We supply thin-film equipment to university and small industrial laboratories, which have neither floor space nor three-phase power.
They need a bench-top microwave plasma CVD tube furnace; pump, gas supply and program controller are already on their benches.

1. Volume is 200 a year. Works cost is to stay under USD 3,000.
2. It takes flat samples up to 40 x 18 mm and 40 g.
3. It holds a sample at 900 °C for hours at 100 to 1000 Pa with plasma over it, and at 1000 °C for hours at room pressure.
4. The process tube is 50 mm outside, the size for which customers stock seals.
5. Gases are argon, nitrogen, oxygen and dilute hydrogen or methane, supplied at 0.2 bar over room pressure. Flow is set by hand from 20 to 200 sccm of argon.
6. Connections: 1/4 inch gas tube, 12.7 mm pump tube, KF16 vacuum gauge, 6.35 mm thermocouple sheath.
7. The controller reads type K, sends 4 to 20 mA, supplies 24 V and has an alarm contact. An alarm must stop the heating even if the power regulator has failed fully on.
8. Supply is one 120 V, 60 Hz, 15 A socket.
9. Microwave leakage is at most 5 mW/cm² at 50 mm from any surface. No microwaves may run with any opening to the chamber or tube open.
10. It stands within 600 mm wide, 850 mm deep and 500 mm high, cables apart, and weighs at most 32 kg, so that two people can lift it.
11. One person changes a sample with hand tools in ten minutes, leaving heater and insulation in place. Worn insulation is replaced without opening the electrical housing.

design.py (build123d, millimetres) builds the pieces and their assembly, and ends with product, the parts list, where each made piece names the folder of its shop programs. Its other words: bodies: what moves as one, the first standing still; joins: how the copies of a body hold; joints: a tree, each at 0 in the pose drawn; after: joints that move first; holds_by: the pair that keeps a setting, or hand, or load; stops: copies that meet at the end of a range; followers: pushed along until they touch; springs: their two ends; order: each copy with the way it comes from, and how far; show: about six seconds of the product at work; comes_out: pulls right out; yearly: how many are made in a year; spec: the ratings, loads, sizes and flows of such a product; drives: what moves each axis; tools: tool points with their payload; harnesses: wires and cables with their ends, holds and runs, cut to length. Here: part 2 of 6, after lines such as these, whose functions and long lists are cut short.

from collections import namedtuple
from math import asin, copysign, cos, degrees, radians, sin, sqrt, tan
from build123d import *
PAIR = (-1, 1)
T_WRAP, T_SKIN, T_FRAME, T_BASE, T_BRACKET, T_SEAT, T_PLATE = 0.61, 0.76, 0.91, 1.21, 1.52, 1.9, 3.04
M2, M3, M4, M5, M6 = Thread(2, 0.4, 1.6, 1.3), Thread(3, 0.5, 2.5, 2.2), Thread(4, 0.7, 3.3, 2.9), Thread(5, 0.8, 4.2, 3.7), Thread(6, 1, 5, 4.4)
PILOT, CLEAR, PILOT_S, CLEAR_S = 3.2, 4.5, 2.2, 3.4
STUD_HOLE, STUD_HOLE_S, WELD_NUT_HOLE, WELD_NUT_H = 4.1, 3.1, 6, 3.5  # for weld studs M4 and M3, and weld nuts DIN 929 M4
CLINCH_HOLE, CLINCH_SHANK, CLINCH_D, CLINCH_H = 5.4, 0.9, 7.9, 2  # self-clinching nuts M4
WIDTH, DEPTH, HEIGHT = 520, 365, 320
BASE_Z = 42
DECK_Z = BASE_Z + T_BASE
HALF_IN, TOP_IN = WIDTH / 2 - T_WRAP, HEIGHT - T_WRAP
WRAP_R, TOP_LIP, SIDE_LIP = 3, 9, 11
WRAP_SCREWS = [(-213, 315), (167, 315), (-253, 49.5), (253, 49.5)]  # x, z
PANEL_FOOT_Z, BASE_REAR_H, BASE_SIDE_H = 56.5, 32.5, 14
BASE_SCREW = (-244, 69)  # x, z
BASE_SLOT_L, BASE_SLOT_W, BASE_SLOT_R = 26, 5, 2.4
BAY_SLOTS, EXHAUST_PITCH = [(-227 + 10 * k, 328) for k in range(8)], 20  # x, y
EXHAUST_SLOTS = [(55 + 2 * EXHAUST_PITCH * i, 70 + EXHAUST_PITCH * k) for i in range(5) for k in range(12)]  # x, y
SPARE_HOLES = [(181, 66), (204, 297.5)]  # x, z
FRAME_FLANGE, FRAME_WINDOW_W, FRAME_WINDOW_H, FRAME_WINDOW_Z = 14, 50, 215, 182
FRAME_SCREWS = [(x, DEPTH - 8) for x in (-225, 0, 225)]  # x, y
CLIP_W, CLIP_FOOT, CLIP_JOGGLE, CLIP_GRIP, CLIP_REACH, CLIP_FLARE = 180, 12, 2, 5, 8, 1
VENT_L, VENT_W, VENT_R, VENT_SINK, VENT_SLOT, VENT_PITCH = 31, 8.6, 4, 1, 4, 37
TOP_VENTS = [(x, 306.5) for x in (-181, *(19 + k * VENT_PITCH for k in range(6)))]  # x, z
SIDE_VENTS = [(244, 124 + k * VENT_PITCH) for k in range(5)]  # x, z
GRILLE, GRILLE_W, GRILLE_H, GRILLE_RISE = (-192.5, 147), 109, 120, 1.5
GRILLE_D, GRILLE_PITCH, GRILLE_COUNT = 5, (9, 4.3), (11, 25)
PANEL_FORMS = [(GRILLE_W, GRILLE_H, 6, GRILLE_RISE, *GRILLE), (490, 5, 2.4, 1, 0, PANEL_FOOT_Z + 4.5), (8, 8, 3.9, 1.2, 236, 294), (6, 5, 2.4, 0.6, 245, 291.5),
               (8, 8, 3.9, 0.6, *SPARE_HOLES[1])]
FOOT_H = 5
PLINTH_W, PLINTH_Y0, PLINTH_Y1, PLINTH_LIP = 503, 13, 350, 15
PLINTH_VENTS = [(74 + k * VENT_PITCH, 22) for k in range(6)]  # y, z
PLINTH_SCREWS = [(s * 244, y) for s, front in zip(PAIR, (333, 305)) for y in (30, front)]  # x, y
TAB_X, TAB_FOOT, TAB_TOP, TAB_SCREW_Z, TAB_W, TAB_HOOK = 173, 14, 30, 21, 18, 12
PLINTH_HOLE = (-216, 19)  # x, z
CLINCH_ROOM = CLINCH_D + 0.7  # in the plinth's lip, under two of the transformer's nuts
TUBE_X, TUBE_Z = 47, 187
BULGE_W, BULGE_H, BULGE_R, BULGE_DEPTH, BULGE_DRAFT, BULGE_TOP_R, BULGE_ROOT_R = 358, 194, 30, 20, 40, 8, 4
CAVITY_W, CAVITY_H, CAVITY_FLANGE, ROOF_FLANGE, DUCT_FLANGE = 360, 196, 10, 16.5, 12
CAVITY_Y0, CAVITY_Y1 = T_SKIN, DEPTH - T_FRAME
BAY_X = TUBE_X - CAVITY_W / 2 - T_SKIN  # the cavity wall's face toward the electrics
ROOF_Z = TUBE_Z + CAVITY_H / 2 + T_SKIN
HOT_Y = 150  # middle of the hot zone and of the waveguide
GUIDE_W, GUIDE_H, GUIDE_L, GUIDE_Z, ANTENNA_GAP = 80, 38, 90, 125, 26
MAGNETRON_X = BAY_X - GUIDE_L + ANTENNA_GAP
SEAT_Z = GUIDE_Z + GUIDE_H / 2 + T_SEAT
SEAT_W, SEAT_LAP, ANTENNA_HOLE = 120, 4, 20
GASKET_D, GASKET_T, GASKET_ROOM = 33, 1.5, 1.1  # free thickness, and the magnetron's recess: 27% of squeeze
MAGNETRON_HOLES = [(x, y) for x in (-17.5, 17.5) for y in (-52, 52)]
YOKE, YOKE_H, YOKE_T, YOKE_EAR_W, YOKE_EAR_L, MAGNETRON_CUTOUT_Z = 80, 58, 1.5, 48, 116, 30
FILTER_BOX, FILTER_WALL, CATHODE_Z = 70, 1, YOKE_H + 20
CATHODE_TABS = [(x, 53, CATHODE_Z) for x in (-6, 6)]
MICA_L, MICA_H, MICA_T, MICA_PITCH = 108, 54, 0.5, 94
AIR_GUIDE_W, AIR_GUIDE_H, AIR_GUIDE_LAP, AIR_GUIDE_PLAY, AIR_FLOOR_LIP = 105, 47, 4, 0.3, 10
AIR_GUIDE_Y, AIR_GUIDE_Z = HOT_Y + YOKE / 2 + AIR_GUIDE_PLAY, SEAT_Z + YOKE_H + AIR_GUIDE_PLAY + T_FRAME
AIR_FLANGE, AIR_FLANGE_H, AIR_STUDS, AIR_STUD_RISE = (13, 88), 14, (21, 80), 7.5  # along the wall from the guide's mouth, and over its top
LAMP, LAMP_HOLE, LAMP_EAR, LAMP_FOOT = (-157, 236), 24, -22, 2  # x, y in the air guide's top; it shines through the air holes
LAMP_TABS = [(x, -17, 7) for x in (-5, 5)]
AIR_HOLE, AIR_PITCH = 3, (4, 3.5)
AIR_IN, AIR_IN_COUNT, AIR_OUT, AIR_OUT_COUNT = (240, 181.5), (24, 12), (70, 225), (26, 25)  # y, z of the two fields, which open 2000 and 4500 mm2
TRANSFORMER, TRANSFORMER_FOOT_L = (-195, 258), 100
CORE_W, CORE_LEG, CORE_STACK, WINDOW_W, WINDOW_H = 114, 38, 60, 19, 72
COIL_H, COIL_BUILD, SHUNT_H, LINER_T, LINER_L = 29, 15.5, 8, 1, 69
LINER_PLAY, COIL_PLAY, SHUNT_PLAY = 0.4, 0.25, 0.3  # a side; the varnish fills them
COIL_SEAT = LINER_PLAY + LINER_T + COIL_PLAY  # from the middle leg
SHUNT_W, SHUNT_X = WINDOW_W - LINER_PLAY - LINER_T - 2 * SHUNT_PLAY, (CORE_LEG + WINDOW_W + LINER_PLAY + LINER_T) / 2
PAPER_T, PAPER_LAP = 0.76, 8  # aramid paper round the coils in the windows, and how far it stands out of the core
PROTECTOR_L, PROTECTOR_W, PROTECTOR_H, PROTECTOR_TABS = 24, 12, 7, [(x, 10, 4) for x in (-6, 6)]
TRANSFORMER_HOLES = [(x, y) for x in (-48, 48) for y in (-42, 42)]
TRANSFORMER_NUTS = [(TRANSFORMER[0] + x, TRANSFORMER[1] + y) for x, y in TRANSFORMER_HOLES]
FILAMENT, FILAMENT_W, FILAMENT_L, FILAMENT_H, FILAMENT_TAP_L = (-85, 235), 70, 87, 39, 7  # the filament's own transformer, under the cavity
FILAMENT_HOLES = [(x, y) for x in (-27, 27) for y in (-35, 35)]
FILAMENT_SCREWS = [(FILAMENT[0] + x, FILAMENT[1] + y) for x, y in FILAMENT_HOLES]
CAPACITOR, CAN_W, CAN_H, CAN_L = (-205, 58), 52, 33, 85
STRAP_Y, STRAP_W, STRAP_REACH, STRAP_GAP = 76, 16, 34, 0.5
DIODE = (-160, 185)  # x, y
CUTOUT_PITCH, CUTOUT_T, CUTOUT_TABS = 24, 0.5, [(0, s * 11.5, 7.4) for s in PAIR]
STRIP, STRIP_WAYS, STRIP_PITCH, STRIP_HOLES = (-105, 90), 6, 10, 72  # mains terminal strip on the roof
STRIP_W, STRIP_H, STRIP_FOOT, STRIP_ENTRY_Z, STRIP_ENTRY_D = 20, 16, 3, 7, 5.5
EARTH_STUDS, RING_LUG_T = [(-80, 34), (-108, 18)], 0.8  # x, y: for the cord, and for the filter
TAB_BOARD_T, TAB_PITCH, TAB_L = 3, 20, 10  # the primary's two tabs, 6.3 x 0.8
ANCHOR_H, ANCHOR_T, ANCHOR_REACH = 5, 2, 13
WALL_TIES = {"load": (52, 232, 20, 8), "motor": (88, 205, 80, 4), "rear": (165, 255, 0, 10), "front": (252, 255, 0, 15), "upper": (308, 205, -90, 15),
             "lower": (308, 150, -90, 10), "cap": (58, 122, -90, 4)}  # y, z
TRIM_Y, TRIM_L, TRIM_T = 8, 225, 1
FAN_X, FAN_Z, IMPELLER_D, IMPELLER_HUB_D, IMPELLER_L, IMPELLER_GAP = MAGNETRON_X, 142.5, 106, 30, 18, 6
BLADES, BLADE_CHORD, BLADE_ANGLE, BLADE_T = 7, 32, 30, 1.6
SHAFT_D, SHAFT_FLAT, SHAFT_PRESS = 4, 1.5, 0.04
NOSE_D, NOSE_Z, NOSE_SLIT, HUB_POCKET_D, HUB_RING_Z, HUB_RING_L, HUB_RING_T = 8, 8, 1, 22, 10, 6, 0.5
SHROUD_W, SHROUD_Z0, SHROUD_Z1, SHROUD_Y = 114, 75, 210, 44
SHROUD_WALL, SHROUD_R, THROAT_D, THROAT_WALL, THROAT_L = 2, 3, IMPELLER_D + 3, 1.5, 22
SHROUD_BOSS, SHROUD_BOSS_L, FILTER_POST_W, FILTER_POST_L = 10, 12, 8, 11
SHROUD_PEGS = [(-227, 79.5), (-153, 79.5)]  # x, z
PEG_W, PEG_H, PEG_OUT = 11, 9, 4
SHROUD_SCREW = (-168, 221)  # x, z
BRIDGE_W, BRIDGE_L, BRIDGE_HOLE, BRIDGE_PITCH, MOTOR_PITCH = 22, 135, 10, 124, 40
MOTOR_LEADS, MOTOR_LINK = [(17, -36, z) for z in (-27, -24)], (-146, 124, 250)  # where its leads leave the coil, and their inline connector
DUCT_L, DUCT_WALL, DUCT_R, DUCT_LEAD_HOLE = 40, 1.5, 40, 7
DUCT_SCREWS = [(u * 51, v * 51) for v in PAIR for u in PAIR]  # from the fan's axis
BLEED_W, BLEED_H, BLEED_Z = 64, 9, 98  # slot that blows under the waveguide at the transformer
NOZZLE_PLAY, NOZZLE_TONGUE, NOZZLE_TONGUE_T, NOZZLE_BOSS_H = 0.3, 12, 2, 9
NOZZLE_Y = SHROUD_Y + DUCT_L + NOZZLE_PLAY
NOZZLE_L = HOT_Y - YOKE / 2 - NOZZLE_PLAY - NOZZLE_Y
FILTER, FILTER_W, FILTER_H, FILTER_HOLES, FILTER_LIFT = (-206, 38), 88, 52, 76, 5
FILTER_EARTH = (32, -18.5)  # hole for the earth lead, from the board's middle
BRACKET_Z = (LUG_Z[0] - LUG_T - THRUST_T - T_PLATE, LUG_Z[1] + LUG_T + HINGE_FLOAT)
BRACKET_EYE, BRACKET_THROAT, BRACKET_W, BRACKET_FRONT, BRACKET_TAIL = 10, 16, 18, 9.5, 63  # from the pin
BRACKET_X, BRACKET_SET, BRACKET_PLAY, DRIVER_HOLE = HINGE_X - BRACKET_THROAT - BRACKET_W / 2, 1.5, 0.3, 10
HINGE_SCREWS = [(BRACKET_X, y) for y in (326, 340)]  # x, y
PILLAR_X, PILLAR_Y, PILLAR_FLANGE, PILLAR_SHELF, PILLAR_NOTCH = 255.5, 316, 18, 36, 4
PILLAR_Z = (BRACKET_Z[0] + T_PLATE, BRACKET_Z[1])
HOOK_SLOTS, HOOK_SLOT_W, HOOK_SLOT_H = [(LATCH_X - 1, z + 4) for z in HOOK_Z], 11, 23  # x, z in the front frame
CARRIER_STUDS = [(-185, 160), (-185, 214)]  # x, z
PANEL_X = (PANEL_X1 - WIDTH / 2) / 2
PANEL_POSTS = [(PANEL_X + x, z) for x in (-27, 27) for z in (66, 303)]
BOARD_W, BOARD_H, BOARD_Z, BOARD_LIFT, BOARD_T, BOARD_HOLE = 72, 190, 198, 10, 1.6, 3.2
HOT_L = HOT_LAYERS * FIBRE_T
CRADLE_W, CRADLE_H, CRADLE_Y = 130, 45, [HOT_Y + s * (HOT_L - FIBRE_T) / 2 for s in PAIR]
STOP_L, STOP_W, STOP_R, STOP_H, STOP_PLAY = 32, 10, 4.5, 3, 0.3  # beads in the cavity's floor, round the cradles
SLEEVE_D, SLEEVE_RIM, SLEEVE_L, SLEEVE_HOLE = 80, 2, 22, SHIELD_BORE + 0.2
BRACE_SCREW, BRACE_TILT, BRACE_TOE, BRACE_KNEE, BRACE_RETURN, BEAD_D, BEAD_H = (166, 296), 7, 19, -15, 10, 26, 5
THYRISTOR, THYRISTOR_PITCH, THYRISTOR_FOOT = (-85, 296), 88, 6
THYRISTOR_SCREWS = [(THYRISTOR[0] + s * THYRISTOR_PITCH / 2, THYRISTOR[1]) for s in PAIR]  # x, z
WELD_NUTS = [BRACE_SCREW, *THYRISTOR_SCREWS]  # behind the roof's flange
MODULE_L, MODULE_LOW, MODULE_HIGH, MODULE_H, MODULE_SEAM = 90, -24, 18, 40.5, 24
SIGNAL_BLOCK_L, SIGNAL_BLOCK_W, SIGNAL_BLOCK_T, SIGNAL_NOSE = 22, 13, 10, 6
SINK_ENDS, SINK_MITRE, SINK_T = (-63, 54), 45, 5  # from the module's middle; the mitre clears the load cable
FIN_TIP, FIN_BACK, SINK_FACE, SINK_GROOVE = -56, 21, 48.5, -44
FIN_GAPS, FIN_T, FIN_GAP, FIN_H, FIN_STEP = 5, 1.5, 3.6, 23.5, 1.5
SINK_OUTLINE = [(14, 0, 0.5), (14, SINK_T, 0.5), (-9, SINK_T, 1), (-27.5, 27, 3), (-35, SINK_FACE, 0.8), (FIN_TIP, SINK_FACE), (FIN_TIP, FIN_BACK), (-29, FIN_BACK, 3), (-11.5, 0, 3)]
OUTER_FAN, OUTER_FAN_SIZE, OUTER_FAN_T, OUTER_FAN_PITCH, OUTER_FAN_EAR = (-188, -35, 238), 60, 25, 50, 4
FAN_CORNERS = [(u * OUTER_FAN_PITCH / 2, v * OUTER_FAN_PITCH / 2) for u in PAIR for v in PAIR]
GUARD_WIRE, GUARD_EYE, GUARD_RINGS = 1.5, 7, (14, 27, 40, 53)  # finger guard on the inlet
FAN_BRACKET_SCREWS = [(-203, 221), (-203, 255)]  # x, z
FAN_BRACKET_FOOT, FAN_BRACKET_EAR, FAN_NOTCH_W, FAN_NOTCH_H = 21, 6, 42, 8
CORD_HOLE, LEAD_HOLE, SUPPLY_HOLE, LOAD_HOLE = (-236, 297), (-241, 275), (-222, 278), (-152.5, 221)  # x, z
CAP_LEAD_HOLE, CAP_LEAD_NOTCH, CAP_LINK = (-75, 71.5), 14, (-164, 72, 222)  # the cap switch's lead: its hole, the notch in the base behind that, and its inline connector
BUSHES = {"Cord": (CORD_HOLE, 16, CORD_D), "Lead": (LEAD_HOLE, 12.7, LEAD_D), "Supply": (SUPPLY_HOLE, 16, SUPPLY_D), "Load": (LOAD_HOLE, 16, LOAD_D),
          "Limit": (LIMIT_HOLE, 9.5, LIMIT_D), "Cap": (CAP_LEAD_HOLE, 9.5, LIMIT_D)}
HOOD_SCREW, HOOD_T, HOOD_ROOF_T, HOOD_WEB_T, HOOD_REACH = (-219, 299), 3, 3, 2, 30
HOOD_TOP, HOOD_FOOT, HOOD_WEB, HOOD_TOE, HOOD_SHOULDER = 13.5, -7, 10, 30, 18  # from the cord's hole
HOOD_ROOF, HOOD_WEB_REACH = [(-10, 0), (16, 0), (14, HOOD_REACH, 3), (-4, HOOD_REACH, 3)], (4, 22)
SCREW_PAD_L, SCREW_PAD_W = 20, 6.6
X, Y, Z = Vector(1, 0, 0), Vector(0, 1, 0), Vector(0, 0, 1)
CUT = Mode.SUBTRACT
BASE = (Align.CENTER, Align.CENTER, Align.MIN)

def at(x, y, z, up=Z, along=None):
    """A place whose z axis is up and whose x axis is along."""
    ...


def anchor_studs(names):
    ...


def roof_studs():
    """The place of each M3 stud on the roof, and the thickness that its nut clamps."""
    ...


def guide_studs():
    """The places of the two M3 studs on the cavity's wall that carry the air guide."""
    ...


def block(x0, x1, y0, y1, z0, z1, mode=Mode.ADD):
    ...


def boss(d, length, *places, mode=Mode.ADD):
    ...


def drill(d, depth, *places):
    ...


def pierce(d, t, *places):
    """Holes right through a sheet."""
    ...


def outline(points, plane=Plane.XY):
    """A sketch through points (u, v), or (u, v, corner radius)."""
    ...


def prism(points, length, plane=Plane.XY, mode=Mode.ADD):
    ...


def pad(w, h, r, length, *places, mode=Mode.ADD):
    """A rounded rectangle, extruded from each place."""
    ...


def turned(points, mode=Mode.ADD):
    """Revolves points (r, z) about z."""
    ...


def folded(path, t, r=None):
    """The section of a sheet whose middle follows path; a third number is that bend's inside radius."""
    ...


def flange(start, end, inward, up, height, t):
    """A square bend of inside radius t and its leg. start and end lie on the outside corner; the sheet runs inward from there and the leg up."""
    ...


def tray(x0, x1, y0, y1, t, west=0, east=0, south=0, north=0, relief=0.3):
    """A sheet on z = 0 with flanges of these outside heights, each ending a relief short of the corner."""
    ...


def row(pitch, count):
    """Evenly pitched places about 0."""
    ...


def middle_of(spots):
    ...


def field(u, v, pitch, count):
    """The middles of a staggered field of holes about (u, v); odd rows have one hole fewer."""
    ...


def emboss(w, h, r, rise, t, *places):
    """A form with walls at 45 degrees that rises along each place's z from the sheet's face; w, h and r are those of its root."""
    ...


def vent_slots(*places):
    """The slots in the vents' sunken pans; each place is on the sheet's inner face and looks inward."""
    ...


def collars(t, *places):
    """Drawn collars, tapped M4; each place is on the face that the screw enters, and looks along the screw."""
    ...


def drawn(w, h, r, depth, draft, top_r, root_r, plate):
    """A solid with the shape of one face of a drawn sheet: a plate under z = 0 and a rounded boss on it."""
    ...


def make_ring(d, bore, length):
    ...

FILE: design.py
def make_wrap_clip():
    """Joggled strip that hooks the wrap under the front frame's flange; the origin is on the wrap at that flange's edge"""
    foot, tongue, knee = T_WRAP / 2, T_FRAME + T_WRAP / 2, -1 - CLIP_JOGGLE
    path = [(knee - CLIP_FOOT, foot), (knee, foot), (knee + CLIP_JOGGLE, tongue), (CLIP_GRIP, tongue), (CLIP_REACH, tongue + CLIP_FLARE)]
    with BuildPart() as clip:
        prism(folded(path, T_WRAP), CLIP_W, Plane.XZ.offset(-CLIP_W / 2))
    return clip.part


def on_panel(x, z, h=-T_SKIN):
    return x - TUBE_X, z - TUBE_Z, h


def panel_vents():
    return [at(*on_panel(*p), -Z) for p in TOP_VENTS] + [at(*on_panel(*p), -Z, Y) for p in SIDE_VENTS]


def pressed_panel(plate):
    """The rear panel's sheet with all its forms, before it is trimmed and pierced."""
    t = T_SKIN
    shrink = t * tan(radians(45 - BULGE_DRAFT / 2))
    with BuildPart() as sheet:
        add(drawn(BULGE_W, BULGE_H, BULGE_R, BULGE_DEPTH, BULGE_DRAFT, BULGE_TOP_R, BULGE_ROOT_R, plate))
        add(Pos(0, 0, -t) * drawn(BULGE_W - 2 * shrink, BULGE_H - 2 * shrink, BULGE_R - shrink, BULGE_DEPTH, BULGE_DRAFT, BULGE_TOP_R - t, BULGE_ROOT_R + t, plate), mode=CUT)
        for w, h, r, rise, x, z in PANEL_FORMS:
            emboss(w, h, r, rise, t, Pos(on_panel(x, z, 0)))
        emboss(VENT_L, VENT_W, VENT_R, VENT_SINK, t, *panel_vents())
    return sheet.part


def make_rear_panel():
    """The origin is on the tube's axis in the outer face; z points outward."""
    t, half, top, ear = T_SKIN, HALF_IN - 1, TOP_IN - 1, WIDTH / 2 - SIDE_LIP
    rim = [(half, top, 3), (-half, top, 3), (-half, BASE_Z + 2), (-ear, BASE_Z + 2), (-ear, PANEL_FOOT_Z), (ear, PANEL_FOOT_Z), (ear, BASE_Z + 2), (half, BASE_Z + 2)]
    with BuildPart() as panel:
        add(pressed_panel((-WIDTH, WIDTH, -HEIGHT, HEIGHT)))
        prism([(x - TUBE_X, z - TUBE_Z, *r) for x, z, *r in rim], 30, Plane.XY.offset(-5), Mode.INTERSECT)
        vent_slots(*panel_vents())
        drill(SLEEVE_HOLE, BULGE_DEPTH + 1)
        drill(PILOT, 2 * t, *[on_panel(*p) for p in (*WRAP_SCREWS[:2], HOOD_SCREW, *SPARE_HOLES)])
        drill(CLEAR, t, *[on_panel(*p) for p in (*WRAP_SCREWS[2:], BASE_SCREW, SHROUD_SCREW, BRACE_SCREW, *THYRISTOR_SCREWS, *FAN_BRACKET_SCREWS)])
        for spot, hole, _ in BUSHES.values():
            drill(hole, t, on_panel(*spot))
        pad(PEG_W + 0.4, PEG_H + 0.4, 2, t, *[on_panel(*p) for p in SHROUD_PEGS], mode=CUT)
        drill(GRILLE_D, 4, *[on_panel(*p) for p in field(GRILLE[0] - 1, GRILLE[1], GRILLE_PITCH, GRILLE_COUNT)])
    return panel.part


def make_cavity_shell():
    """Floor and side walls with welding flanges; the origin is on the tube's axis at y = 0"""
    t, a, b = T_SKIN, CAVITY_W / 2, CAVITY_H / 2
    y0, y1, corner = CAVITY_Y0 + 2 * t, CAVITY_Y1 - 2 * t, 2
    bay = lambda y, z: at(-a, y, z - TUBE_Z, -X)
    with BuildPart() as shell:
        prism(folded([(-a - t / 2, b - 2 * t), (-a - t / 2, -b - t / 2), (a + t / 2, -b - t / 2), (a + t / 2, b - 2 * t)], t), y1 - y0, Plane.XZ.offset(-y1))
        for y, inward in ((CAVITY_Y0, Y), (CAVITY_Y1, -Y)):
            flange((corner - a, y, -b), (a - corner, y, -b), inward, -Z, CAVITY_FLANGE, t)
            for side in PAIR:
                flange((side * a, y, corner - b), (side * a, y, b - corner), inward, X * side, CAVITY_FLANGE, t)
        for side in PAIR:
            flange((side * a, y0 + 0.5, b), (side * a, y1 - 0.5, b), -Z, X * side, CAVITY_FLANGE, t)
        pad(GUIDE_W, GUIDE_H, 1, t, bay(HOT_Y, GUIDE_Z), mode=CUT)
        drill(PILOT_S, t, *[bay(HOT_Y + s * MICA_PITCH / 2, GUIDE_Z) for s in PAIR])
        drill(STUD_HOLE_S, t, *[Pos(t - TUBE_X, 0, -TUBE_Z) * place for place in anchor_studs(WALL_TIES) + guide_studs()])
        # Beads keep the hot zone in line with the tube
        beside, beyond = ((size + STOP_W) / 2 + STOP_PLAY for size in (CRADLE_W, HOT_L))
        emboss(STOP_L, STOP_W, STOP_R, STOP_H, t, *[at(s * beside, y, -b, Z, Y) for s in PAIR for y in CRADLE_Y], *[at(0, HOT_Y + s * beyond, -b) for s in PAIR])
        # Air comes in from the air guide and leaves by the far wall
        pierce(AIR_HOLE, t, *[bay(y, z) for y, z in field(*AIR_IN, AIR_PITCH, AIR_IN_COUNT)])
        pierce(AIR_HOLE, t, *[at(a, y, z - TUBE_Z, X) for y, z in field(*AIR_OUT, AIR_PITCH, AIR_OUT_COUNT)])
    return shell.part


def make_cavity_roof():
    """The origin is over the tube's axis at y = 0, on the underside"""
    half = CAVITY_W / 2 + CAVITY_FLANGE
    rear = lambda x, z: at(x - TUBE_X, CAVITY_Y0, z - ROOF_Z + T_SKIN, Y)
    with BuildPart() as roof:
        tray(-half, half, CAVITY_Y0, CAVITY_Y1, T_SKIN, south=ROOF_FLANGE, north=CAVITY_FLANGE)
        drill(WELD_NUT_HOLE, T_SKIN, *[rear(*p) for p in WELD_NUTS])
        drill(PILOT, T_SKIN, rear(*SPARE_HOLES[1]))
        drill(STUD_HOLE_S, T_SKIN, *[Pos(-TUBE_X, 0, -ROOF_Z) * place for place, _ in roof_studs()])
        drill(STUD_HOLE, T_SKIN, *[(x - TUBE_X, y) for x, y in EARTH_STUDS])
    return roof.part


def frame_collars():
    return [at(x - TUBE_X, DECK_Z - TUBE_Z, DEPTH - y, Y) for x, y in FRAME_SCREWS]


def base_collars():
    deck = [DIODE, (CAPACITOR[0] + STRAP_REACH, STRAP_Y)]
    return [at(x, y, T_BASE, -Z) for x, y in deck] + [at(x, T_SKIN, z - BASE_Z, Y) for x, z in (*WRAP_SCREWS[2:], BASE_SCREW)]


def plinth_collars():
    return [at(x, y, BASE_Z - FOOT_H, -Z) for x, y in PLINTH_SCREWS] + [at(TAB_X, PLINTH_Y0, TAB_SCREW_Z - FOOT_H, Y)]


def make_front_frame():
    """The face that the door seals on; the origin is on the tube's axis"""
    t = T_FRAME
    spot = lambda x, z: (x - TUBE_X, z - TUBE_Z, 0)
    with BuildPart() as frame:
        tray(-HALF_IN - TUBE_X, HALF_IN - TUBE_X, DECK_Z - TUBE_Z, TOP_IN - TUBE_Z, t, *[FRAME_FLANGE] * 4, relief=2)
        pad(CAVITY_W, CAVITY_H, 3, t, mode=CUT)
        pad(FRAME_WINDOW_W, FRAME_WINDOW_H, 4, t, spot(PANEL_X, FRAME_WINDOW_Z), mode=CUT)
        pad(HOOK_SLOT_W, HOOK_SLOT_H, 2, t, *[spot(*p) for p in HOOK_SLOTS], mode=CUT)
        with Locations(*[spot(BRACKET_X, z + T_PLATE / 2) for z in BRACKET_Z]):
            Box(BRACKET_W + 2 * BRACKET_PLAY, T_PLATE + 2 * BRACKET_PLAY, 2 * t, mode=CUT)
        drill(CLEAR, t, *[spot(*p) for p in PANEL_POSTS])
        drill(STUD_HOLE, t, *[spot(*p) for p in CARRIER_STUDS])
        collars(t, *frame_collars())
    return frame.part


def make_hinge_pillar():
    """Boxes in the frame beside the cavity, and carries a hinge bracket on each shelf. x and y are the product's -y and z"""
    t, wall = T_BRACKET, PILLAR_X - TUBE_X - CAVITY_W / 2 - T_SKIN
    with BuildPart() as pillar:
        tray(-CAVITY_Y1, -PILLAR_Y, *PILLAR_Z, t, PILLAR_FLANGE, wall, PILLAR_SHELF, PILLAR_SHELF)
        pad(PILLAR_NOTCH, 2 * CAVITY_FLANGE + 2, 1, t, at(-PILLAR_Y, ROOF_Z - T_SKIN, wall, -X), mode=CUT)
        drill(CLINCH_HOLE, HEIGHT, *[at(-y, 0, PILLAR_X - x, Y) for x, y in HINGE_SCREWS])
    return pillar.part


def make_base():
    t, ear, relief = T_BASE, WIDTH / 2 - SIDE_LIP, 4
    with BuildPart() as base:
        block(2 * t - HALF_IN, HALF_IN - 2 * t, relief, DEPTH - 1, 0, t)
        block(-ear, ear, T_SKIN + 2 * t, relief, 0, t)
        flange((-ear, T_SKIN), (ear, T_SKIN), Y, Z, BASE_REAR_H, t)
        for side in PAIR:
            # The rear bend ends short of the corner screws' collars
            block(side * ear, side * (HALF_IN - 1), T_SKIN, T_SKIN + t, 2 * t, BASE_REAR_H)
            flange((side * HALF_IN, relief), (side * HALF_IN, DEPTH - FRAME_FLANGE - 1), X * -side, Z, BASE_SIDE_H, t)
        drill(PILOT, t, at(SPARE_HOLES[0][0], T_SKIN, SPARE_HOLES[0][1] - BASE_Z, Y))
        with Locations((CAP_LEAD_HOLE[0], T_SKIN + t / 2, CAP_LEAD_HOLE[1] - BASE_Z)):
            Box(CAP_LEAD_NOTCH, t, CAP_LEAD_NOTCH, mode=CUT)
        drill(CLEAR, t, *PLINTH_SCREWS, *FRAME_SCREWS, *FILAMENT_SCREWS)
        drill(CLINCH_HOLE, t, *TRANSFORMER_NUTS)
        drill(DRIVER_HOLE, t, *HINGE_SCREWS)
        collars(t, *base_collars())
        # Air passes down into the plinth
        pad(BASE_SLOT_W, BASE_SLOT_L, BASE_SLOT_R, t, *BAY_SLOTS, mode=CUT)
        pad(BASE_SLOT_L, BASE_SLOT_W, BASE_SLOT_R, t, *EXHAUST_SLOTS, mode=CUT)
    return base.part


def make_plinth():
    t, half, height = T_FRAME, PLINTH_W / 2, BASE_Z - FOOT_H
    vents = [at(side * (half - t), y, z - FOOT_H, X * -side) for side in PAIR for y, z in PLINTH_VENTS]
    with BuildPart() as plinth:
        tray(-half, half, PLINTH_Y0, PLINTH_Y1, t, height - 2 * t, height - 2 * t, height, height)
        for side in PAIR:
            flange((side * half, PLINTH_Y0 + 3, height), (side * half, PLINTH_Y1 - 3, height), -Z, X * -side, PLINTH_LIP, t)
        emboss(VENT_L, VENT_W, VENT_R, VENT_SINK, t, *vents)
        vent_slots(*vents)
        collars(t, *plinth_collars())
        drill(CLINCH_ROOM, t, *[(x, y, height - t) for x, y in TRANSFORMER_NUTS[:2]])
        drill(DRIVER_HOLE, t, *HINGE_SCREWS, *FILAMENT_SCREWS)
        # Air leaves by the floor too, through slots that stand between those of the base
        pad(BASE_SLOT_L, BASE_SLOT_W, BASE_SLOT_R, t, *[(x, y + EXHAUST_PITCH / 2) for x, y in EXHAUST_SLOTS], mode=CUT)
        drill(PILOT, t, at(PLINTH_HOLE[0], PLINTH_Y0, PLINTH_HOLE[1] - FOOT_H, Y))
        pad(TAB_W + 1, 2 * T_BRACKET, 0.5, t, at(TAB_X, PLINTH_Y0, TAB_TOP - FOOT_H - T_BRACKET, Y), mode=CUT)
    return plinth.part


def make_plinth_tab():
    """Hooks through the plinth's rear wall; the origin is on its screw, in the outer face."""
    with BuildPart() as tab:
        tray(-TAB_W / 2, TAB_W / 2, TAB_FOOT - TAB_SCREW_Z, TAB_TOP - TAB_SCREW_Z, T_BRACKET, north=TAB_HOOK)
        fillet(tab.edges().filter_by(Axis.Z).group_by(Axis.Y)[0], 2)
        drill(CLEAR, T_BRACKET)
    return tab.part


def make_screw_pad():
    """Doubles the rear panel where a screw taps into it alone"""
    with BuildPart() as doubler:
        pad(SCREW_PAD_L, SCREW_PAD_W, 1, T_BRACKET)
        drill(PILOT, T_BRACKET)
    return doubler.part


def make_cord_hood():
    """Roof over the mains cord; the origin is on the cord's hole."""
    screw, eaves = (HOOD_SCREW[0] - CORD_HOLE[0], HOOD_SCREW[1] - CORD_HOLE[1]), HOOD_TOP - HOOD_ROOF_T
    with BuildPart() as hood:
        # Foot, roof and web
        prism([(HOOD_WEB, HOOD_FOOT), (HOOD_TOE, HOOD_FOOT), (HOOD_SHOULDER, HOOD_TOP), (HOOD_WEB, HOOD_TOP)], HOOD_T)
        prism(HOOD_ROOF, HOOD_ROOF_T, Plane.XZ.offset(-HOOD_TOP))
        prism([(HOOD_FOOT, 0), (eaves, 0), (eaves, HOOD_WEB_REACH[1]), (HOOD_FOOT, HOOD_WEB_REACH[0])], HOOD_WEB_T, Plane.YZ.offset(HOOD_WEB))
        drill(CLEAR, HOOD_T, screw)
    return hood.part


def make_bush(hole, bore):
    """Snaps into the rear panel, and grips its cable."""
    r = hole / 2
    with BuildPart() as bush:
        turned([(0, -6), (r - 0.6, -6), (r + 0.4, -T_SKIN), (r, -T_SKIN), (r, 0), (r + 1.5, 0), (r + 1.5, 3, 1), (0, 3)])
        Hole(bore / 2)
    return bush.part


# ---------------------------------------------------------------- microwave supply

def make_waveguide():
    """Floor, sides and end of the 80 x 38 duct; the origin is at the cavity wall, under the floor."""
    t, half, height = T_SKIN, GUIDE_W / 2 + T_SKIN, GUIDE_H + T_SKIN
    with BuildPart() as guide:
        tray(-GUIDE_L - t, -2 * t, -half, half, t, west=height, south=height, north=height)
        flange((0, 2 - half, t), (0, half - 2, t), -X, -Z, CAVITY_FLANGE, t)
        for side in PAIR:
            flange((0, side * GUIDE_W / 2, 2), (0, side * GUIDE_W / 2, height), -X, Y * side, DUCT_FLANGE, t)
        drill(PILOT_S, t, *[at(0, s * MICA_PITCH / 2, GUIDE_H / 2 + t, -X) for s in PAIR])
    return guide.part


def make_waveguide_lid():
    """The magnetron's seat; the origin is on the antenna."""
    end, wall, half = -ANTENNA_GAP - SEAT_LAP, GUIDE_L - ANTENNA_GAP, SEAT_W / 2
    with BuildPart() as lid:
        prism([(end, -half, 3), (wall, -half), (wall, half), (end, half, 3)], T_SEAT)
        drill(ANTENNA_HOLE, T_SEAT)
        drill(WELD_NUT_HOLE, T_SEAT, *MAGNETRON_HOLES)
    return lid.part


def make_waveguide_cover():
    with BuildPart() as cover:
        pad(MICA_L, MICA_H, 5, MICA_T)
        with GridLocations(MICA_PITCH, 0, 2, 1):
            Hole(CLEAR_S / 2)
    return cover.part


def feed_through(mode=Mode.ADD):
    """The bushing's body, with its flange behind the wall of the filter box."""
    inside = FILTER_BOX / 2 - FILTER_WALL
    pad(30, 16, 7, 15, at(0, inside, CATHODE_Z, Y), mode=mode)
    pad(40, 22, 3, 2, at(0, inside, CATHODE_Z, -Y), mode=mode)


def make_magnetron():
    """The origin is on the seat; the antenna points down."""
    half = YOKE / 2
    with BuildPart() as tube:
        block(-half, half, -half, half, 0, YOKE_H)
        block(YOKE_T - half, half - YOKE_T, -half, half, YOKE_T, YOKE_H - YOKE_T, CUT)
        pad(YOKE_EAR_W, YOKE_EAR_L, 5, YOKE_T)
        # Ring magnets, anode and fins
        turned([(0, 1), (28, 1), (28, 12), (20, 12), (20, YOKE_H - 12), (28, YOKE_H - 12), (28, YOKE_H - 1), (0, YOKE_H - 1)])
        with Locations(*[(0, 0, 16.5 + 5.4 * k) for k in range(6)]):
            Box(YOKE - 2, YOKE - 6, 0.6)
        # Antenna and filter box
        turned([(0, -30), (7, -30, 2), (7, -18), (8, -18), (8, 1), (0, 1)])
        pad(FILTER_BOX, FILTER_BOX, 6, 34, (0, 0, YOKE_H))
        feed_through(CUT)
        turned([(8, 0), (GASKET_D / 2 + 0.5, 0), (GASKET_D / 2 + 0.5, GASKET_ROOM), (8, GASKET_ROOM)], CUT)
        drill(CLEAR, YOKE_T, *MAGNETRON_HOLES)
        drill(3, YOKE_T, *[at(-half, s * CUTOUT_PITCH / 2, MAGNETRON_CUTOUT_Z, X) for s in PAIR])
    return tube.part


def make_rf_gasket():
    """Knitted mesh, drawn as the magnetron's screws leave it: squeezed from its free thickness to the depth of the recess."""
    return make_ring(GASKET_D, ANTENNA_HOLE, GASKET_ROOM)


def lamp_collar():
    return Pos(BAY_X - LAMP[0] - LAMP_EAR, LAMP[1] - AIR_GUIDE_Y)


def make_air_guide():
    """Top and slanted wall of the duct from the magnetron's yoke to the cavity's air holes; the top laps the yoke.
    The origin is on the top, in the mouth at the cavity wall, and z points down."""
    t, w, lap, short, inward = T_FRAME, AIR_GUIDE_W, AIR_GUIDE_LAP, 1.5, -(X + Y).normalized()
    start, end = Vector(w - short, short), Vector(short, w - short)
    root = start + inward * 2 * t
    with BuildPart() as guide:
        prism([(2 * t, -lap), (root.X - root.Y - lap, -lap), (root.X, root.Y), (2 * t, root.X + root.Y - 2 * t)], t)
        flange(start, end, inward, Z, AIR_GUIDE_H, t)
        flange(*[(0, y, t) for y in AIR_FLANGE], X, -Z, AIR_FLANGE_H, t)
        drill(CLEAR_S, t, *[at(0, y, -AIR_STUD_RISE, X) for y in AIR_STUDS])
        drill(LAMP_HOLE, t, lamp_collar() * Pos(LAMP_EAR, 0))
        collars(t, lamp_collar())
    return guide.part


def make_air_guide_floor():
    """Closes the duct under the magnetron's fins, and the gap between yoke and cavity wall. What air passes beneath it cools the transformer. Its axes are the air guide's."""
    t, short, inward = T_WRAP, 8, -(X + Y).normalized()
    w = AIR_GUIDE_W - sqrt(2) * T_FRAME
    tip = w - 2 * t * (1 + sqrt(2))
    with BuildPart() as floor:
        prism([(2 * t, 2 * t), (tip, 2 * t), (2 * t, tip)], t)
        flange((w - short, short, t), (short, w - short, t), inward, -Z, AIR_FLOOR_LIP, t)
        flange((2 * t, 0, t), (BAY_X - MAGNETRON_X - YOKE / 2 + YOKE_T, 0, t), Y, -Z, AIR_GUIDE_H - T_FRAME - AIR_GUIDE_PLAY, t)
    return floor.part


def make_lamp_holder():
    """The lamp's own base, with an ear and two tabs 4.8."""
    with BuildPart() as holder:
        turned([(0, -4), (LAMP_HOLE / 2 - 0.3, -4), (LAMP_HOLE / 2 - 0.3, 0), (14, 0), (14, LAMP_FOOT), (0, LAMP_FOOT)])
        pad(18, 26, 2, 11)
        pad(abs(LAMP_EAR) + 10, 10, 4, LAMP_FOOT, (LAMP_EAR / 2, 0))
        drill(CLEAR, LAMP_FOOT, (LAMP_EAR, 0))
        with Locations(*LAMP_TABS):
            Box(0.5, 9, 4.8)
    return holder.part


def make_lamp_bulb():
    with BuildPart() as bulb:
        turned([(0, -44), (10, -44, 9), (10, -4), (0, -4)])
    return bulb.part


def make_core():
    """The E of the transformer's core, legs down; the sheets lie square to z."""
    with BuildPart() as core:
        with BuildSketch():
            Rectangle(CORE_W, WINDOW_H + CORE_LEG / 2, align=(Align.CENTER, Align.MIN))
            with GridLocations(CORE_LEG + WINDOW_W, 0, 2, 1):
                Rectangle(WINDOW_W, WINDOW_H, align=(Align.CENTER, Align.MIN), mode=CUT)
        extrude(amount=CORE_STACK / 2, both=True)
    return core.part


def make_core_yoke():
    with BuildPart() as yoke:
        Box(CORE_W, CORE_LEG / 2, CORE_STACK, align=(Align.CENTER, Align.MAX, Align.CENTER))
    return yoke.part


def make_core_shunt():
    """Leaks flux between the windings, which limits the magnetron's current."""
    with BuildPart() as shunt:
        Box(SHUNT_W, SHUNT_H, CORE_STACK, align=(Align.CENTER, Align.MIN, Align.CENTER))
    return shunt.part


def make_core_liner():
    w, h = CORE_LEG + 2 * LINER_PLAY, CORE_STACK + 2 * LINER_PLAY
    with BuildPart() as liner:
        pad(w + 2 * LINER_T, h + 2 * LINER_T, LINER_PLAY + LINER_T, LINER_L)
        pad(w, h, LINER_PLAY, LINER_L, mode=CUT)
    return liner.part


def make_winding():
    """Primary and secondary are wound on one mandrel, to one size."""
    w, h = CORE_LEG + 2 * COIL_SEAT, CORE_STACK + 2 * COIL_SEAT
    with BuildPart() as coil:
        pad(w + 2 * COIL_BUILD, h + 2 * COIL_BUILD, COIL_SEAT + COIL_BUILD, COIL_H)
        fillet(coil.faces().filter_by(Axis.Z).edges(), PAPER_T)
        pad(w, h, COIL_SEAT, COIL_H, mode=CUT)
    return coil.part


def make_coil_wrap():
    """Channel that parts a coil from the core and the shunt; the origin is in the middle of the coil's outer face."""
    t, half, length = PAPER_T, (COIL_H + PAPER_T) / 2, CORE_STACK + 2 * PAPER_LAP
    with BuildPart() as wrap:
        prism(folded([(-COIL_BUILD, -half), (t / 2, -half), (t / 2, half), (-COIL_BUILD, half)], t), length, Plane.XZ.offset(-length / 2))
    return wrap.part


def make_winding_protector():
    """Bimetal switch with two tabs 4.8; the origin is in the face that lies on the primary winding."""
    with BuildPart() as protector:
        pad(PROTECTOR_L, PROTECTOR_W, 2, PROTECTOR_H)
        with Locations(*PROTECTOR_TABS):
            Box(4.8, 9, 0.5)
    return protector.part


def make_filament_transformer():
    """Potted in its case, with four threaded inserts in the underside."""
    with BuildPart() as transformer:
        pad(FILAMENT_W, FILAMENT_L, 4, FILAMENT_H)
        fillet(transformer.edges().group_by(Axis.Z)[-1], 2)
        drill(M4.d, FILAMENT_TAP_L, *FILAMENT_HOLES)
    return transformer.part


def make_tab_board():
    """Lies on the primary winding and carries its two tabs."""
    with BuildPart() as board:
        pad(CORE_LEG, COIL_H - 5, 2, TAB_BOARD_T)
        with GridLocations(TAB_PITCH, 0, 2, 1):
            Hole(1.5)
    return board.part


def make_winding_tab():
    """Quick-connect tab on an eyelet, through which the winding's end is soldered; the origin is on the board's face."""
    with BuildPart() as tab:
        pad(8, 6.3, 1, 0.8, (0.4, 0))
        prism([(-3.15, 0), (3.15, 0), (3.15, TAB_L, 1), (-3.15, TAB_L, 1)], 0.8, Plane.YZ.offset(3.6))
        boss(3, TAB_BOARD_T, (0, 0, -TAB_BOARD_T))
        drill(2, TAB_BOARD_T + 0.8, (0, 0, -TAB_BOARD_T))
    return tab.part


def make_transformer_foot():
    with BuildPart() as foot:
        pad(CORE_W, TRANSFORMER_FOOT_L, 5, T_SEAT)
        drill(CLEAR, T_SEAT, *TRANSFORMER_HOLES)
    return foot.part


def make_magnetron_bushing():
    """Feed-through capacitor on the filter box, which keeps the cathode's two tabs off the earthed anode."""
    with BuildPart() as bushing:
        feed_through()
        with Locations(*CATHODE_TABS):
            Box(0.8, 8, 6.3)
    return bushing.part

def make_capacitor():
    with BuildPart() as can:
        with BuildSketch():
            RectangleRounded(CAN_W, CAN_H, CAN_H / 2 - 1)
        extrude(amount=CAN_L)
        fillet(can.edges().group_by(Axis.Z)[0], 2)
        boss(15, 5, (-11, 0, CAN_L), (11, 0, CAN_L))
        with Locations(*[(x + dx, 0, CAN_L + 8.5) for x in (-11, 11) for dx in (-3.5, 3.5)]):
            Box(0.8, 4.8, 7)
    return can.part


def make_capacitor_strap():
    """Band round the can; one screw draws its two ends together and holds it to the base."""
    t, side, end, r = T_FRAME, (CAN_W + T_FRAME) / 2, STRAP_REACH + 6, CAN_H / 2 - 1
    top, lap = CAN_H + 1.5 * t, 1.5 * t + STRAP_GAP
    with BuildPart() as strap:
        prism(folded([(end, t / 2), (-side, t / 2, r), (-side, top, r), (side, top, r), (side, lap), (end, lap)], t), STRAP_W, Plane.XZ.offset(-STRAP_W / 2))
        drill(CLEAR, 3 * t, (STRAP_REACH, 0))
    return strap.part


def make_diode():
    """The origin is under its earthed ring lug."""
    with BuildPart() as diode:
        pad(9, 18, 4, RING_LUG_T, (0, -4.5))
        block(-3.75, 3.75, -34, -12, 0, 7.5)
        drill(CLEAR, RING_LUG_T)
    return diode.part


def make_cutout():
    """Snap-disc thermostat on a two-hole flange."""
    with BuildPart() as cutout:
        pad(CUTOUT_PITCH + 7, 9, 4, CUTOUT_T)
        boss(16, 10)
        block(-3.15, 3.15, -15, 15, 7, 7.8)
        drill(CLEAR_S, CUTOUT_T, (-CUTOUT_PITCH / 2, 0), (CUTOUT_PITCH / 2, 0))
    return cutout.part


def make_terminal_strip():
    ways = row(STRIP_PITCH, STRIP_WAYS)
    with BuildPart() as strip:
        pad(STRIP_W, STRIP_HOLES + 9, 2, STRIP_FOOT)
        Box(STRIP_W, STRIP_WAYS * STRIP_PITCH, STRIP_H, align=BASE)
        drill(4.5, 5, *[at(s * STRIP_W / 4, y, STRIP_H, -Z) for s in PAIR for y in ways])
        drill(STRIP_ENTRY_D, 7, *[at(s * STRIP_W / 2, y, STRIP_ENTRY_Z, X * -s) for s in PAIR for y in ways])
        drill(CLEAR_S, STRIP_FOOT, (0, -STRIP_HOLES / 2), (0, STRIP_HOLES / 2))
    return strip.part


def make_tie_anchor():
    """The bundle lies along x on the saddle; the tie passes through the slot under it."""
    with BuildPart() as anchor:
        pad(10, ANCHOR_REACH + 8, 2, ANCHOR_T, (0, -ANCHOR_REACH / 2))
        pad(10, 8, 2, ANCHOR_H)
        block(-2.6, 2.6, -4, 4, ANCHOR_T, ANCHOR_H - 1.4, CUT)
        drill(CLEAR_S, ANCHOR_T, (0, -ANCHOR_REACH))
    return anchor.part


def make_edge_trim():
    """Channel over the roof's edge, where the wiring crosses it; the origin is on that edge's upper corner."""
    with BuildPart() as trim:
        with BuildSketch(Plane.XZ), Locations((-TRIM_T, -T_SKIN)):
            RectangleRounded(6, 2 * (T_SKIN + TRIM_T), 0.8, align=(Align.MIN, Align.CENTER))
        extrude(amount=-TRIM_L)
        block(0, 6, 0, TRIM_L, -2 * T_SKIN, 0, CUT)
    return trim.part


def make_filter_board():
    with BuildPart() as board:
        pad(FILTER_W, FILTER_H, 2, BOARD_T)
        drill(BOARD_HOLE, BOARD_T, (-FILTER_HOLES / 2, 0), (FILTER_HOLES / 2, 0))
        drill(1.6, BOARD_T, FILTER_EARTH)
    return board.part


# ---------------------------------------------------------------- cooling

def make_fan_shroud():
    """Duct from the grille to the impeller. The origin is on the fan's axis in the inner end; z points to the rear wall."""
    depth, wall = SHROUD_Y - T_SKIN, SHROUD_WALL
    spot = lambda x, z, h=0: (x - FAN_X, z - FAN_Z, h)
    middle, height = (SHROUD_Z0 + SHROUD_Z1) / 2, SHROUD_Z1 - SHROUD_Z0
    bosses, ear = [(0, s * BRIDGE_PITCH / 2) for s in PAIR] + DUCT_SCREWS, SHROUD_SCREW[1] + SHROUD_BOSS / 2 - SHROUD_Z1 + wall
    posts = [at(FILTER[0] - FAN_X + s * FILTER_HOLES / 2, SHROUD_Z1 + FILTER_LIFT - FILTER_POST_L - FAN_Z, SHROUD_Y - FILTER[1], Y) for s in PAIR]
    with BuildPart() as shroud:
        pad(SHROUD_W, height, SHROUD_R, depth, spot(FAN_X, middle))
        pad(SHROUD_W - 2 * wall, height - 2 * wall, SHROUD_R - wall, depth, spot(FAN_X, middle, wall), mode=CUT)
        boss(THROAT_D + 2 * THROAT_WALL, THROAT_L)
        drill(THROAT_D, THROAT_L)
        pad(PEG_W, PEG_H, 2, SHROUD_Y + PEG_OUT, *[spot(*p) for p in SHROUD_PEGS])
        pad(SHROUD_BOSS, ear, SHROUD_R, SHROUD_BOSS, spot(SHROUD_SCREW[0], SHROUD_Z1 - wall + ear / 2, depth - SHROUD_BOSS))
        drill(PILOT, SHROUD_BOSS, spot(*SHROUD_SCREW, depth - SHROUD_BOSS))
        boss(SHROUD_BOSS, SHROUD_BOSS_L, *bosses)
        drill(PILOT, SHROUD_BOSS_L, *bosses)
        pad(FILTER_POST_W, 2 * (SHROUD_Y - FILTER[1]), 1, FILTER_POST_L, *posts)
        drill(PILOT_S, FILTER_POST_L, *posts)
        # Step over the cavity's welding flange
        block(BAY_X - CAVITY_FLANGE - FAN_X, SHROUD_W, -height, height, depth - T_SKIN - 0.2, depth, CUT)
    return shroud.part


def duct_taper(inset, mode):
    """From the shroud's throat to the width and the top of the magnetron's yoke, so far inside the duct's outer face."""
    mouth, top = THROAT_D + 2 * DUCT_WALL, SEAT_Z + YOKE_H - FAN_Z
    with BuildPart() as taper:
        with BuildSketch():
            RectangleRounded(mouth - 2 * inset, mouth - 2 * inset, DUCT_R - inset)
        with BuildSketch(Plane.XY.offset(DUCT_L)), Locations((0, (top - mouth / 2) / 2)):
            RectangleRounded(YOKE - 2 * inset, top + mouth / 2 - 2 * inset, SHROUD_R - inset)
        loft(ruled=True)
    add(taper.part, mode=mode)


def make_fan_duct():
    """Closed hood over the motor, which gives the air to the magnetron's fins and the transformer. The origin is on the fan's axis at the shroud"""
    t, top, end, (_, lead_v, lead_h) = DUCT_WALL, SEAT_Z + YOKE_H - FAN_Z, DUCT_L - DUCT_WALL, middle_of(MOTOR_LEADS)
    with BuildPart() as duct:
        pad(SHROUD_W, SHROUD_W, SHROUD_R, SHROUD_WALL)
        pierce(CLEAR, SHROUD_WALL, *DUCT_SCREWS)
        duct_taper(0, Mode.ADD)
        duct_taper(t, CUT)
        # End wall under the magnetron's seat, with the transformer's slot
        foot, sill = -(THROAT_D + t) / 2, SEAT_Z + YOKE_T - FAN_Z
        pad(YOKE, sill - foot, SHROUD_R, t, (0, (foot + sill) / 2, end))
        pad(BLEED_W, BLEED_H, SHROUD_R, t, (0, BLEED_Z - FAN_Z, end), mode=CUT)
        # Boss for the nozzle's screw
        block(-NOZZLE_TONGUE / 2, NOZZLE_TONGUE / 2, top - NOZZLE_BOSS_H, top, DUCT_L - NOZZLE_TONGUE, DUCT_L)
        drill(PILOT_S, NOZZLE_BOSS_H, at(0, top, DUCT_L + NOZZLE_PLAY - NOZZLE_TONGUE / 2, -Y))
        # Ways for the motor's bracket and lead
        Box(BRIDGE_W + 0.6, SHROUD_W, SHROUD_WALL, align=BASE, mode=CUT)
        drill(DUCT_LEAD_HOLE, SHROUD_W, at(0, lead_v, T_BRACKET - lead_h, -X))
    return duct.part


def make_duct_nozzle():
    """Drops in between the duct and the magnetron's yoke, whose section it has. The origin is in its inlet, level with the magnetron's seat"""
    ear, tongue = YOKE_EAR_W / 2 + 0.5, NOZZLE_TONGUE / 2
    with BuildPart() as nozzle:
        pad(YOKE, YOKE_H, SHROUD_R, NOZZLE_L, (0, YOKE_H / 2))
        pad(YOKE - 2 * DUCT_WALL, YOKE_H - 2 * DUCT_WALL, SHROUD_R - DUCT_WALL, NOZZLE_L, (0, YOKE_H / 2), mode=CUT)
        # The magnetron's ear fills this gap in the floor
        block(-ear, ear, 0, DUCT_WALL, HOT_Y - YOKE_EAR_L / 2 - 0.5 - NOZZLE_Y, NOZZLE_L, CUT)
        block(-tongue, tongue, YOKE_H, YOKE_H + NOZZLE_TONGUE_T, -NOZZLE_TONGUE, NOZZLE_L)
        drill(CLEAR_S, NOZZLE_TONGUE_T, at(0, YOKE_H, -tongue, Y))
    return nozzle.part


def make_motor_bracket():
    with BuildPart() as bracket:
        pad(BRIDGE_W, BRIDGE_L, 4, T_BRACKET)
        drill(BRIDGE_HOLE, T_BRACKET)
        drill(CLEAR, T_BRACKET, (0, -BRIDGE_PITCH / 2), (0, BRIDGE_PITCH / 2))
        drill(CLEAR_S, T_BRACKET, (0, -MOTOR_PITCH / 2), (0, MOTOR_PITCH / 2))
    return bracket.part


def make_fan_motor():
    """Shaded-pole motor: the origin is in the mounting face, and the shaft leaves along z."""
    holes = [(0, s * MOTOR_PITCH / 2, -8) for s in PAIR]
    with BuildPart() as motor:
        pad(14, MOTOR_PITCH + 10, 5, 34, (0, 0, -34))
        pad(60, 58, 4, 16, (0, -7, -25))
        pad(34, 26, 4, 30, (0, -36, -32))
        drill(SHAFT_D + 0.1, 30, (0, 0, -30))
        drill(3, 8, *holes)
    return motor.part


def make_fan_shaft():
    with BuildPart() as shaft:
        boss(SHAFT_D, 52, (0, 0, -30))
        block(SHAFT_FLAT, SHAFT_D, -SHAFT_D, SHAFT_D, IMPELLER_GAP, IMPELLER_GAP + IMPELLER_L, CUT)
    return shaft.part


def blades(count, hub_d, tip_d, chord, pitch, t, z):
    """Flat blades, set at the pitch angle round z."""
    with BuildPart() as blade:
        prism([(hub_d / 2 - 3, -0.3 * chord), (tip_d / 2, -chord / 2, 3), (tip_d / 2, chord / 2, 3), (hub_d / 2 - 3, 0.3 * chord)], t, Plane.XY.rotated((pitch, 0, 0)).offset(-t / 2))
        Cylinder(tip_d / 2 - 0.1, chord, mode=Mode.INTERSECT)
    with Locations((0, 0, z)), PolarLocations(0, count):
        add(blade.part)


def make_impeller():
    with BuildPart() as impeller:
        boss(IMPELLER_HUB_D, IMPELLER_L)
        blades(BLADES, IMPELLER_HUB_D, IMPELLER_D, BLADE_CHORD, BLADE_ANGLE, BLADE_T, IMPELLER_L / 2)
        with BuildSketch():
            Circle((SHAFT_D - SHAFT_PRESS) / 2)
            with Locations((SHAFT_FLAT, 0)):
                Rectangle(SHAFT_D, SHAFT_D, align=(Align.MIN, Align.CENTER), mode=CUT)
        extrude(amount=IMPELLER_L, mode=CUT)
        # Slit nose, which a spring ring keeps shut on the shaft
        with BuildSketch(Plane.XY.offset(NOSE_Z)):
            Circle(HUB_POCKET_D / 2)
            Circle(NOSE_D / 2, mode=CUT)
            Rectangle(NOSE_SLIT, NOSE_D + 2)
        extrude(amount=IMPELLER_L, mode=CUT)
    return impeller.part


def make_hub_ring():
    with BuildPart() as ring:
        add(make_ring(NOSE_D + 2 * HUB_RING_T, NOSE_D, HUB_RING_L))
        block(-NOSE_SLIT / 2, NOSE_SLIT / 2, 0, NOSE_D, 0, HUB_RING_L, CUT)
    return ring.part


def make_outer_fan():
    """Frame of the 60 mm fan; the origin is in the outlet face and the air leaves along z."""
    size, t = OUTER_FAN_SIZE, OUTER_FAN_T
    corners = [(u, v, -t) for u, v in FAN_CORNERS]
    with BuildPart() as frame:
        pad(size, size, 4, OUTER_FAN_EAR, (0, 0, -OUTER_FAN_EAR), (0, 0, -t))
        boss(size - 0.4, t, (0, 0, -t))
        drill(size - 3, t, (0, 0, -t))
        boss(28, 3, (0, 0, -3))
        with Locations((0, 0, -1.25)), PolarLocations(21, 4, 20):
            Box(16.5, 2.5, 2.5)
        with Locations((0, 0, -t)), PolarLocations(size / 2 + 2, 4, 45):
            Box(6, 2, t, align=BASE)
        boss(7, t, *corners)
        drill(CLEAR_S, t, *corners)
        boss(8, 14, (0, 0, -17))
        drill(26, 0.4, (0, 0, -0.4))
    return frame.part


def make_outer_fan_rotor():
    with BuildPart() as rotor:
        boss(28, 19, (0, 0, -23))
        blades(7, 28, OUTER_FAN_SIZE - 5, 20, 45, 1, -13.5)
        drill(8.1, 13, (0, 0, -17))
    return rotor.part


def make_fan_guard():
    """Wire rings on four flat spokes with eyes; the origin is on the fan's inlet face"""
    inner, outer = GUARD_RINGS[0] / 2 - GUARD_WIRE, Vector(FAN_CORNERS[0]).length
    with BuildPart() as guard:
        with BuildSketch():
            with PolarLocations((inner + outer) / 2, 4, 45):
                Rectangle(outer - inner, GUARD_WIRE)
            with Locations(*FAN_CORNERS):
                Circle(GUARD_EYE / 2)
                Circle(GUARD_EYE / 2 - GUARD_WIRE, mode=CUT)
        extrude(amount=GUARD_WIRE)
        with Locations((0, 0, GUARD_WIRE + 0.3)):
            for d in GUARD_RINGS:
                Torus(d / 2, GUARD_WIRE / 2)
    return guard.part


def make_fan_bracket():
    """Angle that holds the outer fan by its two inner corners; the origin is on the rear wall under the outlet face."""
    t, half = T_BASE, OUTER_FAN_SIZE / 2
    reach = -OUTER_FAN[1] - OUTER_FAN_PITCH / 2
    top, mouth, root = reach + FAN_BRACKET_EAR, FAN_NOTCH_W / 2, FAN_NOTCH_W / 2 - FAN_NOTCH_H
    with BuildPart() as bracket:
        tray(-FAN_BRACKET_FOOT, t, -half, half, t, east=top)
        prism([(-mouth, top), (-root, top - FAN_NOTCH_H, 2), (root, top - FAN_NOTCH_H, 2), (mouth, top)], t, Plane.YZ, CUT)
        drill(CLEAR_S, t, *[at(0, s * OUTER_FAN_PITCH / 2, reach, X) for s in PAIR])
        drill(CLINCH_HOLE, t, *[(x - OUTER_FAN[0], z - OUTER_FAN[2]) for x, z in FAN_BRACKET_SCREWS])
    return bracket.part


def sink_section():
    with BuildSketch() as section:
        add(outline(SINK_OUTLINE))
        for k in range(FIN_GAPS):
            with Locations((FIN_TIP, FIN_BACK + FIN_T + FIN_GAP / 2 + k * (FIN_T + FIN_GAP))):
                SlotOverall(2 * (FIN_H - k * FIN_STEP), FIN_GAP, mode=CUT)
        fillet(section.vertices().group_by(Axis.X)[0], 0.5)
        with Locations((SINK_GROOVE, SINK_FACE)):
            Circle(0.5, mode=CUT)
    return section.sketch


def make_heat_sink():
    """One profile carries the module and holds its fins in the outer fan's stream. Two washers keep it off the warm wall.
    The origin is in its back, behind the module's middle; z runs along it and y away from the wall."""
    start, end = SINK_ENDS
    with BuildPart() as sink:
        extrude(sink_section().moved(Pos(Z=start)), end - start, dir=Z)
        split(bisect_by=Plane.XY.rotated((-SINK_MITRE, 0, 0)).offset(end * cos(radians(SINK_MITRE))), keep=Keep.BOTTOM)
        drill(CLEAR, SINK_T, *[at(0, 0, z, Y) for z in row(THYRISTOR_PITCH, 2)])
    return sink.part


def module_ports():
    """The mouths for supply, load and signal; each looks into the module, with its poles along x."""
    return {"supply": at(-MODULE_L / 2, -13.5, 20, X), "load": at(27, MODULE_LOW, 30.5, Y, -Z), "signal": at(-MODULE_L / 2, -13.5, 31.5, X)}


def signal_nose(place, mode=Mode.ADD):
    """What enters the module of the terminal block, with its latching barb."""
    side = SIGNAL_BLOCK_T / 2 - 1
    pad(SIGNAL_BLOCK_W - 2, 2 * side, 1, SIGNAL_NOSE, place, mode=mode)
    prism([(side, 2), (side + 0.4, 2), (side, SIGNAL_NOSE - 1)], 4, Plane(place * Plane.YZ.offset(-2).location), mode)
